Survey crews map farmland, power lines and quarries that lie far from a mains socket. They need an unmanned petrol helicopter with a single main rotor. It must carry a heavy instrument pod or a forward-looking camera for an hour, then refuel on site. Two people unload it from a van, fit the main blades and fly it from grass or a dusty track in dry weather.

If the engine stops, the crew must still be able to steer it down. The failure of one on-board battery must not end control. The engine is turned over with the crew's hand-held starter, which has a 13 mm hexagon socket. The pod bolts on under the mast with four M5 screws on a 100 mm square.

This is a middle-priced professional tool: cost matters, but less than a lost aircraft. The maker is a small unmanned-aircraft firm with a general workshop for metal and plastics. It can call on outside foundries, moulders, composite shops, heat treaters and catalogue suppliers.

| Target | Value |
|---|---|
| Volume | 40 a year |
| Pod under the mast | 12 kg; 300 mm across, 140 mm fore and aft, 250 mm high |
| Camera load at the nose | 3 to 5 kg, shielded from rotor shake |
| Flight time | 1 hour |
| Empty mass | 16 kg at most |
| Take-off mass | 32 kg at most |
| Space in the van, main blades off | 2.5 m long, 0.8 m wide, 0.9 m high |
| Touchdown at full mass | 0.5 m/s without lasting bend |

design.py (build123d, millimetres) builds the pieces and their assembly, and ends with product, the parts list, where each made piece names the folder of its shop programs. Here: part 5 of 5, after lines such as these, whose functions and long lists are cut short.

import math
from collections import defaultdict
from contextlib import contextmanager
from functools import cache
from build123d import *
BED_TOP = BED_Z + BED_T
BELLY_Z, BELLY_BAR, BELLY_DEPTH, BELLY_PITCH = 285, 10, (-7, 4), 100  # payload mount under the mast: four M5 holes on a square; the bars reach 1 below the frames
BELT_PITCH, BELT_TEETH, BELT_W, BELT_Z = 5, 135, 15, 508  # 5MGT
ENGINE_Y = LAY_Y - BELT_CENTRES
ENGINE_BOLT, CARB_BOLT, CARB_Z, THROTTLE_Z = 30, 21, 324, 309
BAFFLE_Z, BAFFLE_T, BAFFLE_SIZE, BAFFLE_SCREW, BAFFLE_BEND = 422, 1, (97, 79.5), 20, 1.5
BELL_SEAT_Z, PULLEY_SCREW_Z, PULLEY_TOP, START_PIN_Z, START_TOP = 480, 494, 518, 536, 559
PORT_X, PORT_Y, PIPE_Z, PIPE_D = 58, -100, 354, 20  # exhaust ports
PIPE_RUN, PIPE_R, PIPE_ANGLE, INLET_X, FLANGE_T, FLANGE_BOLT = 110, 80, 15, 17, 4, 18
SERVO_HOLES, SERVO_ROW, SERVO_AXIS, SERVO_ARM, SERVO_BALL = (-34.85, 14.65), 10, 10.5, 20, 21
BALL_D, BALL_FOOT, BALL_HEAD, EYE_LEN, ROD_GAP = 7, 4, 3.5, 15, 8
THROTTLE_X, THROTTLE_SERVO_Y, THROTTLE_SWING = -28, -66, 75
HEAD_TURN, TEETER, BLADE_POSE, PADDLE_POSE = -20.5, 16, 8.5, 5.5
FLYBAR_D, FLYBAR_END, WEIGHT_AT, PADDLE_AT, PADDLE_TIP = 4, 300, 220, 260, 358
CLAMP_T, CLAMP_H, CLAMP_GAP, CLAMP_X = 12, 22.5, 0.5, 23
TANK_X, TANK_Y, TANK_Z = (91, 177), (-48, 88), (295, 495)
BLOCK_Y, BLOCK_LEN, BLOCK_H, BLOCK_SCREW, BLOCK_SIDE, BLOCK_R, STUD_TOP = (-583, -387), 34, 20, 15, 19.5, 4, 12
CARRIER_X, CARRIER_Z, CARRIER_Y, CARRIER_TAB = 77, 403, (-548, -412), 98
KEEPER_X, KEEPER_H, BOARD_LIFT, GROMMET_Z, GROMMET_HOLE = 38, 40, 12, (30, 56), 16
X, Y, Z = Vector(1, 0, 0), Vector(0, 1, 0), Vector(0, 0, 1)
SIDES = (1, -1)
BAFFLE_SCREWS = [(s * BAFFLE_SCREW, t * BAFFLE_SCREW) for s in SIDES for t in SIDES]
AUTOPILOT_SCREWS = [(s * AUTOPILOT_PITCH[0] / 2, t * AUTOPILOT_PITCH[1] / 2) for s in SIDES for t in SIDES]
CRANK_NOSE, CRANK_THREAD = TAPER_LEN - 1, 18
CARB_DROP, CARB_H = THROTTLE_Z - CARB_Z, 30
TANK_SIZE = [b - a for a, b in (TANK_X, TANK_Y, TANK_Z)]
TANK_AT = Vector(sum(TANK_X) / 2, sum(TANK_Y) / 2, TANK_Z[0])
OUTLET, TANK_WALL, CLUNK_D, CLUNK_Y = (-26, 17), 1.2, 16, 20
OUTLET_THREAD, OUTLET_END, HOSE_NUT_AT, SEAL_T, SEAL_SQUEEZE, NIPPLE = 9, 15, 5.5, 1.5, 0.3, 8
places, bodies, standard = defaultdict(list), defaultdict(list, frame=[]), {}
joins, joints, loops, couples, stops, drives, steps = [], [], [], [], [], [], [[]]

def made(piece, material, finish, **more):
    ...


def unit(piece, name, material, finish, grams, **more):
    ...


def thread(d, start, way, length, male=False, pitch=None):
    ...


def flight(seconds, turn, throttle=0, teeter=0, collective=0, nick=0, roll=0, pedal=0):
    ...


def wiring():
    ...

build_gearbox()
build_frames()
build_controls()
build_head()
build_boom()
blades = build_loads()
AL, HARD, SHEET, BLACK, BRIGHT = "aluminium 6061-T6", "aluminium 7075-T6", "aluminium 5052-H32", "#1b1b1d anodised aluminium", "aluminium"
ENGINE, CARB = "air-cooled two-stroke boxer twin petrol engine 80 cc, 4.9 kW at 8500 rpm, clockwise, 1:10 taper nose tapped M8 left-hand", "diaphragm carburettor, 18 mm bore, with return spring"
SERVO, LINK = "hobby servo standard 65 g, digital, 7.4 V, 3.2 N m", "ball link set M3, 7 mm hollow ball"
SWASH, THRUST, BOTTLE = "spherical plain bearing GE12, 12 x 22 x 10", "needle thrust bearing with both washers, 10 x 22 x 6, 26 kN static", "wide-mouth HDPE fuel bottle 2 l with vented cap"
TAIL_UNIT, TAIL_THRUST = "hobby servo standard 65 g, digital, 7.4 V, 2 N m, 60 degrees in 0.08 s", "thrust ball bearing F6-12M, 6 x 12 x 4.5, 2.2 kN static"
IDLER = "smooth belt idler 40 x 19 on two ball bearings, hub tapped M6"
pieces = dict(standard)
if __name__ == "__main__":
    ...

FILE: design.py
    for material, finish, names in [
        (AL, BRIGHT, ["Skid", "Bow", "Gear post", "Gear foot", "Side frame", "Spacer rod", "Pillar", "Ring standoff", "Top deck", "Lower deck", "Engine plate",
                      "Shroud ring", "Gear hub", "Boom", "Drive tube", "Boom plug", "Boom saddle", "Upper strap", "Lower strap", "Payload rail",
                      "Bearing cup", "Bell sleeve", "Layshaft sleeve", "Mast sleeve", "Bevel case", "Belly bar"]),
        (AL, BLACK, ["Tank rod", "Servo post", "Mast collar", "Boom clamp", "Strut clamp", "Silencer hanger", "Servo plate", "Tail case", "Tail cover", "Crank bracket", "Swash guide", "Strut end", "Fin clamp"]),
        (AL, "#27493f anodised aluminium", ["Rail clamp"]), (AL, "#55545a anodised aluminium", ["Strut"]),
        (HARD, BLACK, ["Swash outer ring", "Swash inner ring", "Washout arm", "Mixing arm", "Rotor hub", "Blade grip", "Seesaw", "Flybar arm", "Tail grip", "Pitch ring", "Pitch bridge", "Bellcrank"]),
        (HARD, BRIGHT, ["Fan hub"]), (SHEET, BRIGHT, ["Avionics tray", "Tray bar", "Autopilot cradle", "Air baffle"]), (SHEET, BLACK, ["Payload tray", "Battery keeper"]), (SHEET, "#55545a anodised aluminium", ["Fin"]),
        ("alloy steel 42CrMo4", "blackened steel", ["Mast", "Spindle", "Start shaft", "Clutch", "Clutch bell", "Pinion", "Tail shaft", "Tail hub",
                                                    "Input shaft", "Drive dog", "Backing ring", "Retaining washer"]),
        ("case-hardening steel 16MnCr5", "steel", ["Layshaft"]),
        ("stainless steel 303", "stainless steel", ["Start coupling", "Guide pin", "Flybar weight"]),
        ("stainless steel 304", "stainless steel", ["Flybar", "Swash pushrod", "Flybar pushrod", "Throttle pushrod", "Tail pushrod", "Header", "Header flange"]),
        ("brass C360", "brass", ["Pitch sleeve"]),
        ("acetal (POM)", "black plastic", ["Washout base", "Pitch link", "Guide roller"]),
        ("acetal (POM)", "white plastic", ["Main gear", "Payload block", "Payload cap"]),
        ("PA12", "#2b3a9c plastic", ["Shroud"]), ("PA12", "black plastic", ["Fan", "Paddle", "Rod guide"]), ("PA12", "#e6e0cc plastic", ["Antenna block"]),
        ("rubber NBR", "black rubber", ["Tank pad"]), ("FR4", "green", ["Power board"]),
    ]:
        for name in names:
            pieces |= made(name, material, finish)
    pieces["Flybar"]["threads"] = [thread(4, (0, 0, z), way, 10, True) for z, way in ((0, Z), (2 * FLYBAR_END, -Z))]
    pieces["Payload cap"]["threads"] = [thread(4, (side * BLOCK_SCREW, CLAMP_GAP, 0), Y, STUD_TOP + 1) for side in SIDES]
    pieces["Guide pin"]["threads"] = [thread(3, (0, 0, -12), Z, 8, True)]
    engine_threads = ([thread(5, (s * ENGINE_BOLT, t * ENGINE_BOLT, 0), Z, 10) for s in SIDES for t in SIDES]
                      + [thread(5, (s * PORT_X + t * FLANGE_BOLT, PORT_Y - ENGINE_Y, PIPE_Z - BED_TOP), -Y, 10) for s in SIDES for t in SIDES]
                      + [thread(4, (0, s * CARB_BOLT, CARB_Z - BED_TOP), Z, 10) for s in SIDES]
                      + [thread(4, (x, y, BAFFLE_Z - BED_TOP), -Z, 9) for x, y in BAFFLE_SCREWS])
    for entry in [
        unit("Engine crankcase", ENGINE, "aluminium", "#333335 paint", 2700, threads=engine_threads),
        unit("Engine crankshaft", ENGINE, "steel", "steel", 185, threads=[thread(8, (0, 0, CRANK_NOSE), -Z, CRANK_THREAD, pitch=1.25)]),
        unit("Carburettor", CARB, "aluminium", "aluminium", 140, threads=[thread(6, (0, -16, CARB_DROP), Y, 7)]),
        unit("Throttle shaft", CARB, "brass", "brass", 12, threads=[thread(3, (SERVO_ARM, 0, -THROTTLE_X - BALL_FOOT), -Z, 4.5)]),
        unit("Air filter", "conical pleated air filter, 32 mm neck, with band clip", "rubber and cotton gauze", "#3a3a38 plastic", 70),
        unit("Fuel filter", "fuel filter with tee, M6 with FKM sealing ring, two self-closing couplings for 6 x 4 hose", "aluminium", "aluminium", 20, threads=[thread(6, (0, 0, 0), -Z, 6, True)]),
        unit("Plug cap", "resistor spark plug cap, 90 degrees", "silicone", "#d8502e rubber", 15),
        unit("Ignition unit", "twin capacitor-discharge ignition 7.4 V 0.8 A with tachometer output", "aluminium", "#303030 plastic", 160),
        unit("Ignition switch", "slide switch 5 A with face plate", "plastic", "black plastic", 14),
        unit("Silencer", "tuned silencer, twin 20 mm inlet stubs, outlet turned down, 64 x 640", "aluminium", "#d4d4d0 paint", 480),
        unit("Exhaust coupler", "exhaust bellows 20 x 52 with a band clamp on each end, 700 C", "stainless steel", "stainless steel", 35),
        unit("Heat band", "firesleeve 64 x 2, 12 wide: glass braid for 550 C under a silicone skin", "silicone", "black rubber", 6),
        unit("Clutch liner", "clutch friction lining 62 x 60 x 12", "cork", "#6b4a2b plastic", 4),
        unit("Parallel key", "parallel key DIN 6885 A 4 x 4 x 12", "steel", "steel", 1.4),
        unit("Timing magnet", "disc magnet 4 x 4, neodymium N42SH for 150 C, nickel-plated", "neodymium", "nickel", 0.38),
        unit("Crank washer", "heavy washer DIN 7349 8.4 x 21 x 4, hardened to 300 HV", "hardened steel", "blackened steel", 9),
        unit("Crank screw", "socket cap screw M8 x 20, left-hand thread, class 12.9", "steel", "blackened steel", 13.5, threads=[thread(8, (0, 0, 0), -Z, 20, True, 1.25)]),
        unit("Belt", "timing belt round-tooth 5 mm, 15 wide, endless, 675 long, 135 teeth, high-torque 5MGT", "rubber", "black rubber", 35, flexible=True),
        unit("Small pulley", "timing pulley 5MGT, 30 teeth, 15 mm belt, flanged, bore 25", "aluminium 6061", "#2e2a28 anodised aluminium", 75,
             threads=[thread(4, way * 12.5 + Z * (PULLEY_SCREW_Z - BELT_Z), way, 6.5) for way in (X, Y)]),
        unit("Large pulley", "timing pulley 5MGT, 60 teeth, 15 mm belt, bored for a freewheel", "aluminium 6061", "aluminium", 225),
        unit("Idler hub", IDLER, "steel", "steel", 17, threads=[thread(6, (0, 0, 0), -Z, 22)]), unit("Idler", IDLER, "aluminium", "aluminium", 55),
        unit("Freewheel", "drawn cup roller clutch with bearings HFL2026, 20 x 26 x 26, 28.5 N m", "steel", "steel", 30),
        unit("Bevel wheel", "bevel gear module 1.25, 30 teeth, bore 12", "steel", "steel", 55),
        unit("Bevel pinion", "bevel gear module 1.25, 20 teeth, bore 10", "steel", "steel", 27),
        unit("Mitre gear 10", "mitre gear module 1.25, 20 teeth, bore 10", "steel", "steel", 20),
        unit("Mitre gear 8", "mitre gear module 1.25, 20 teeth, bore 8", "steel", "steel", 23),
        *[part for kind, name in (("Servo", SERVO), ("Tail servo", TAIL_UNIT)) for part in (
            unit(kind + " case", name, "pa6, glass-filled", "black plastic", 62), unit(kind + " output", name, "steel", "steel", 1.7, threads=[thread(3, (0, 0, 15.5), -Z, 6)]))],
        unit("Servo arm", "splined aluminium horn, 25 teeth, 20 mm", "aluminium", BLACK, 2.5, threads=[thread(3, (SERVO_ARM, 0, SERVO_BALL - BALL_FOOT), -Z, 4.5)]),
        unit("Link ball", LINK, "stainless steel", "#505050 steel", 1),
        unit("Ball link", LINK, "pa6", "black plastic", 0.5, threads=[thread(3, (EYE_LEN, 0, 0), -X, 8.5)]),
        unit("Short link", LINK, "pa6", "black plastic", 0.7), unit("Crossed link", LINK, "pa6", "black plastic", 0.7), unit("Radius link", LINK, "pa6", "black plastic", 1),
        unit("Ball stud", "ball stud M3, 5 mm ball", "stainless steel", "stainless steel", 1, threads=[thread(3, (0, 0, 0), -Z, 3.5, True)]),
        unit("Swash race", SWASH, "steel", "steel", 8), unit("Swash ball", SWASH, "steel", "chrome", 8),
        unit("Thrust race", THRUST, "steel", "steel", 7), unit("Thrust washer", THRUST, "steel", "steel", 4.5),
        unit("Tail thrust race", TAIL_THRUST, "steel", "steel", 1.4), unit("Tail thrust washer", TAIL_THRUST, "steel", "steel", 0.8),
        unit("Damper", "rotor head damper 10 x 19 x 8, polyurethane of 80 Shore A", "rubber", "black rubber", 2),
        unit("Blade bolt", "shoulder screw ISO 7379 8 x 30, M6, class 12.9", "steel", "blackened steel", 19, threads=[thread(6, (0, 0, -32.6), -Z, 8.4, True)]),
        unit("Washout pin", "hardened dowel pin 3 m6 x 36, ISO 8734", "hardened steel, 60 HRC", "steel", 2),
        unit("Dowel 2.5x10", "hardened dowel pin 2.5 m6 x 10, ISO 8734", "hardened steel, 60 HRC", "steel", 0.4),
        {"Cup O-ring": {"bought": "ORING 32x2.5", "material": "rubber FKM"}, "Stud M4x45": {"bought": "ROD M4x45"}, "Stud M4x50": {"bought": "ROD M4x50"}},
        unit("Fender washer", "fender washer 4.3 x 15 x 1", "steel", "blackened steel", 1.3),
        unit("Gel bush", "vibration-damping bush of silicone gel, 6 x 14 x 6 with a 9 mm neck, 8 N/mm", "silicone", "black rubber", 0.9),
        unit("Gel ring", "rebound ring of silicone gel, 6 x 14 x 2", "silicone", "black rubber", 0.3),
        unit("Cable tie", "nylon tie 4.8 x 200", "pa6", "black plastic", 1, flexible=True),
        unit("Cable clip", "self-adhesive nylon cable clip 3 mm", "pa6", "black plastic", 0.4),
        unit("Main blade", "carbon rotor blade 955 x 75, 18 mm root with a steel bush for an 8 mm bolt", "carbon fibre", "#202022 plastic", 430),
        unit("Tail blade", "carbon tail rotor blade 150 x 38, 6 mm root", "carbon fibre", "#202022 plastic", 18),
        unit("Fin spacer", "aluminium spacer 3.2 x 7 x 15", "aluminium", "aluminium", 1.2),
        unit("Skid collar", "rubber skid stop for 18 mm tube", "rubber", "#b8b43c rubber", 4),
        *[unit(name, BOTTLE, "HDPE", "#deddc8 plastic", 130, threads=[thread(52, (0, 0, TANK_SIZE[2] + 2), Z, 21, True, 4)]) for name in ("Left tank", "Right tank")],
        unit("Tank cap", BOTTLE, "PP", "#dcc890 plastic", 18, threads=[thread(52, (0, 0, 0), Z, 21, False, 4)]),
        unit("Tank outlet", "bulkhead tank fitting M6 x 0.75 with a barb for 6 x 4 hose at each end", "brass", "brass", 4.5, threads=[thread(6, (0, 0, -TANK_WALL), Z, TANK_WALL + OUTLET_THREAD, True, 0.75)]),
        unit("Tank seal", "sealing washer 6 x 11 x 1.5, FKM", "rubber FKM", "black rubber", 0.2),
        unit("Hose nut", "hose nut M6 x 0.75 for 6 x 4 hose", "brass", "brass", 2.7, threads=[thread(6, (0, 0, HOSE_NUT_AT), Z, OUTLET_THREAD - HOSE_NUT_AT, pitch=0.75)]),
        unit("Pick-up hose", "soft petrol hose 6 x 4, FKM, 100 long", "rubber FKM", "black rubber", 3, tube=6),
        unit("Hose tie", "stainless locking wire 0.65, three turns", "stainless steel", "stainless steel", 0.2, flexible=True),
        unit("Clunk", "felt clunk for petrol, 16 x 30, for 6 x 4 hose", "brass", "brass", 14),
        unit("Ballast bag", "shot-filled ballast bag 4 kg", "fabric", "#1c2c5e fabric", 4000),
        unit("Bag strap", "hook-and-loop strap 25 mm", "webbing", "black fabric", 10, flexible=True),
        unit("Link antenna", "whip antenna 900 MHz, bulkhead mount", "plastic", "black plastic", 18, threads=[thread(6, (0, 0, 0), -Z, 6, True, 0.75)]),
        unit("Satellite antenna", "satellite receiver with patch antenna 5 V 0.3 W", "plastic", "white plastic", 60),
        unit("Compass", "three-axis compass module 5 V 0.1 W", "plastic", "#9a9aa4 plastic", 30),
        unit("Autopilot", "autopilot with gyros, accelerometers and barometer, 7-36 V 2.5 W, 16 outputs", "aluminium", "#26282c paint", 270,
             threads=[thread(3, (x, y, 0), Z, 6) for x, y in AUTOPILOT_SCREWS]),
        unit("Damper ball", "hollow anti-vibration ball 14 x 15 for 7 mm holes, 0.3 N/mm", "silicone", "black rubber", 1),
        unit("P-clip", "nylon P-clip for a 7.5 mm bundle, M3", "pa6", "black plastic", 0.5),
        unit("Radio modem", "radio modem 902-928 MHz 7.4 V 3 W", "aluminium", "#26282c paint", 60),
        unit("Battery", "lithium polymer pack 7.4 V 4000 mAh 25 C with protection and thermistor", "plastic", "#30343c plastic", 200),
        unit("Battery tape", "self-adhesive hook-and-loop tape 90 x 20", "fabric", "black fabric", 1.5),
        unit("Battery foam", "self-adhesive foam strip 90 x 20 x 4", "foam", "black foam", 0.5),
        unit("Grommet", "rubber grommet for a 16 mm hole, 16 x 12, 1.5 mm panel", "rubber", "black rubber", 1.38, flexible=True),
        *[unit(name, f"brass pillar {length} long, tapped M3 through", "brass", "brass", 0.16 * length, threads=[thread(3, (0, 0, 0), Z, length)])
          for name, length in (("Board standoff", BOARD_LIFT), ("Keeper standoff", KEEPER_H))],
    ]:
        pieces |= entry

    product = {
        "name": "Petrol survey helicopter",
        "yearly": 40,
        "pieces": pieces, "bodies": dict(bodies), "joins": joins, "joints": joints, "stops": stops, "loops": loops, "couples": couples,
        "drives": drives, "order": steps[0], "beside": blades, "balances": True,
        "tools": [{"on": "Belly bar-1", "at": [0, 0, BELLY_Z + BELLY_DEPTH[0]], "payload_kg": 12},
                  {"on": "Payload tray-1", "at": [0, sum(BLOCK_Y) / 2, CARRIER_Z], "payload_kg": 5}],
        "show": [
            flight(1.0, turn=90, throttle=35, teeter=TEETER),
            flight(1.2, turn=360, throttle=72, teeter=TEETER, collective=32, pedal=10),
            flight(1.2, turn=720, throttle=65, teeter=TEETER, collective=18, nick=8, pedal=-17),
            flight(1.2, turn=1080, throttle=65, teeter=TEETER, collective=18, roll=6, pedal=8),
            flight(1.4, turn=1260, teeter=4)],
        # Supply: two 7.4 V 4 Ah packs, each through a 20 A fuse and an ideal diode to one rail on the power board; 3.7 A in the hover, 16.7 A with all servos stalled, which one pack bears alone.
        # Rail through a 4 A fuse each to three swashplate servos, throttle servo and tail servo (0.4 A each in the hover, 3 A stalled): a three-core lead each, the pulse from the autopilot.
        # Rail through a 2 A fuse and a step-up converter, 12 V from 5 V up, to the autopilot (0.45 A off the rail; twelve-core lead with five pulses, ignition enable, tachometer and both packs' voltages).
        # Rail through a 2 A fuse to the radio modem (0.4 A; serial lead to the autopilot; coax to the whip).
        # Rail through a 2 A fuse, a high-side transistor that the autopilot holds on, an LC filter and the hand switch on the frame to the ignition unit (0.8 A): either stops the engine. Its return and tachometer share a lead.
        # Ignition unit: a lead to each plug cap, and one from the Hall sensor on the crankcase, which the magnet in the fan hub passes once a turn; its tachometer pulse is limited to 3.3 V on the board.
        # Autopilot's 5 V output to satellite receiver and compass (0.1 A). Fuel: from each tank's clunk through its pick-up hose and bulkhead fitting, and a hose to the filter on the carburettor.
        "cables": wiring(),
        "carries": [{"on": ["Belly bar-1", "Belly bar-2"], "newtons": 120}, {"on": ["Payload tray-1"], "newtons": 120}],
        "spec": {"grams": 16000 + 4000,
                 "volts": 7.4, "watts": 27, "run_hours": 1, "hot": {"Header-1": 400, "Header-2": 400, "Silencer-1": 140},  # estimates for their skins, in the rotor's downwash
                 "flows": [{"of": "petrol", "bar": 0, "bore": 2, "in": [side * TANK_AT.X, TANK_AT.Y, TANK_Z[1] + 20],
                            "out": [side * (TANK_AT.X + OUTLET[0]), TANK_Y[0] - OUTLET_END + 1, TANK_Z[0] + OUTLET[1]]} for side in SIDES]},
    }
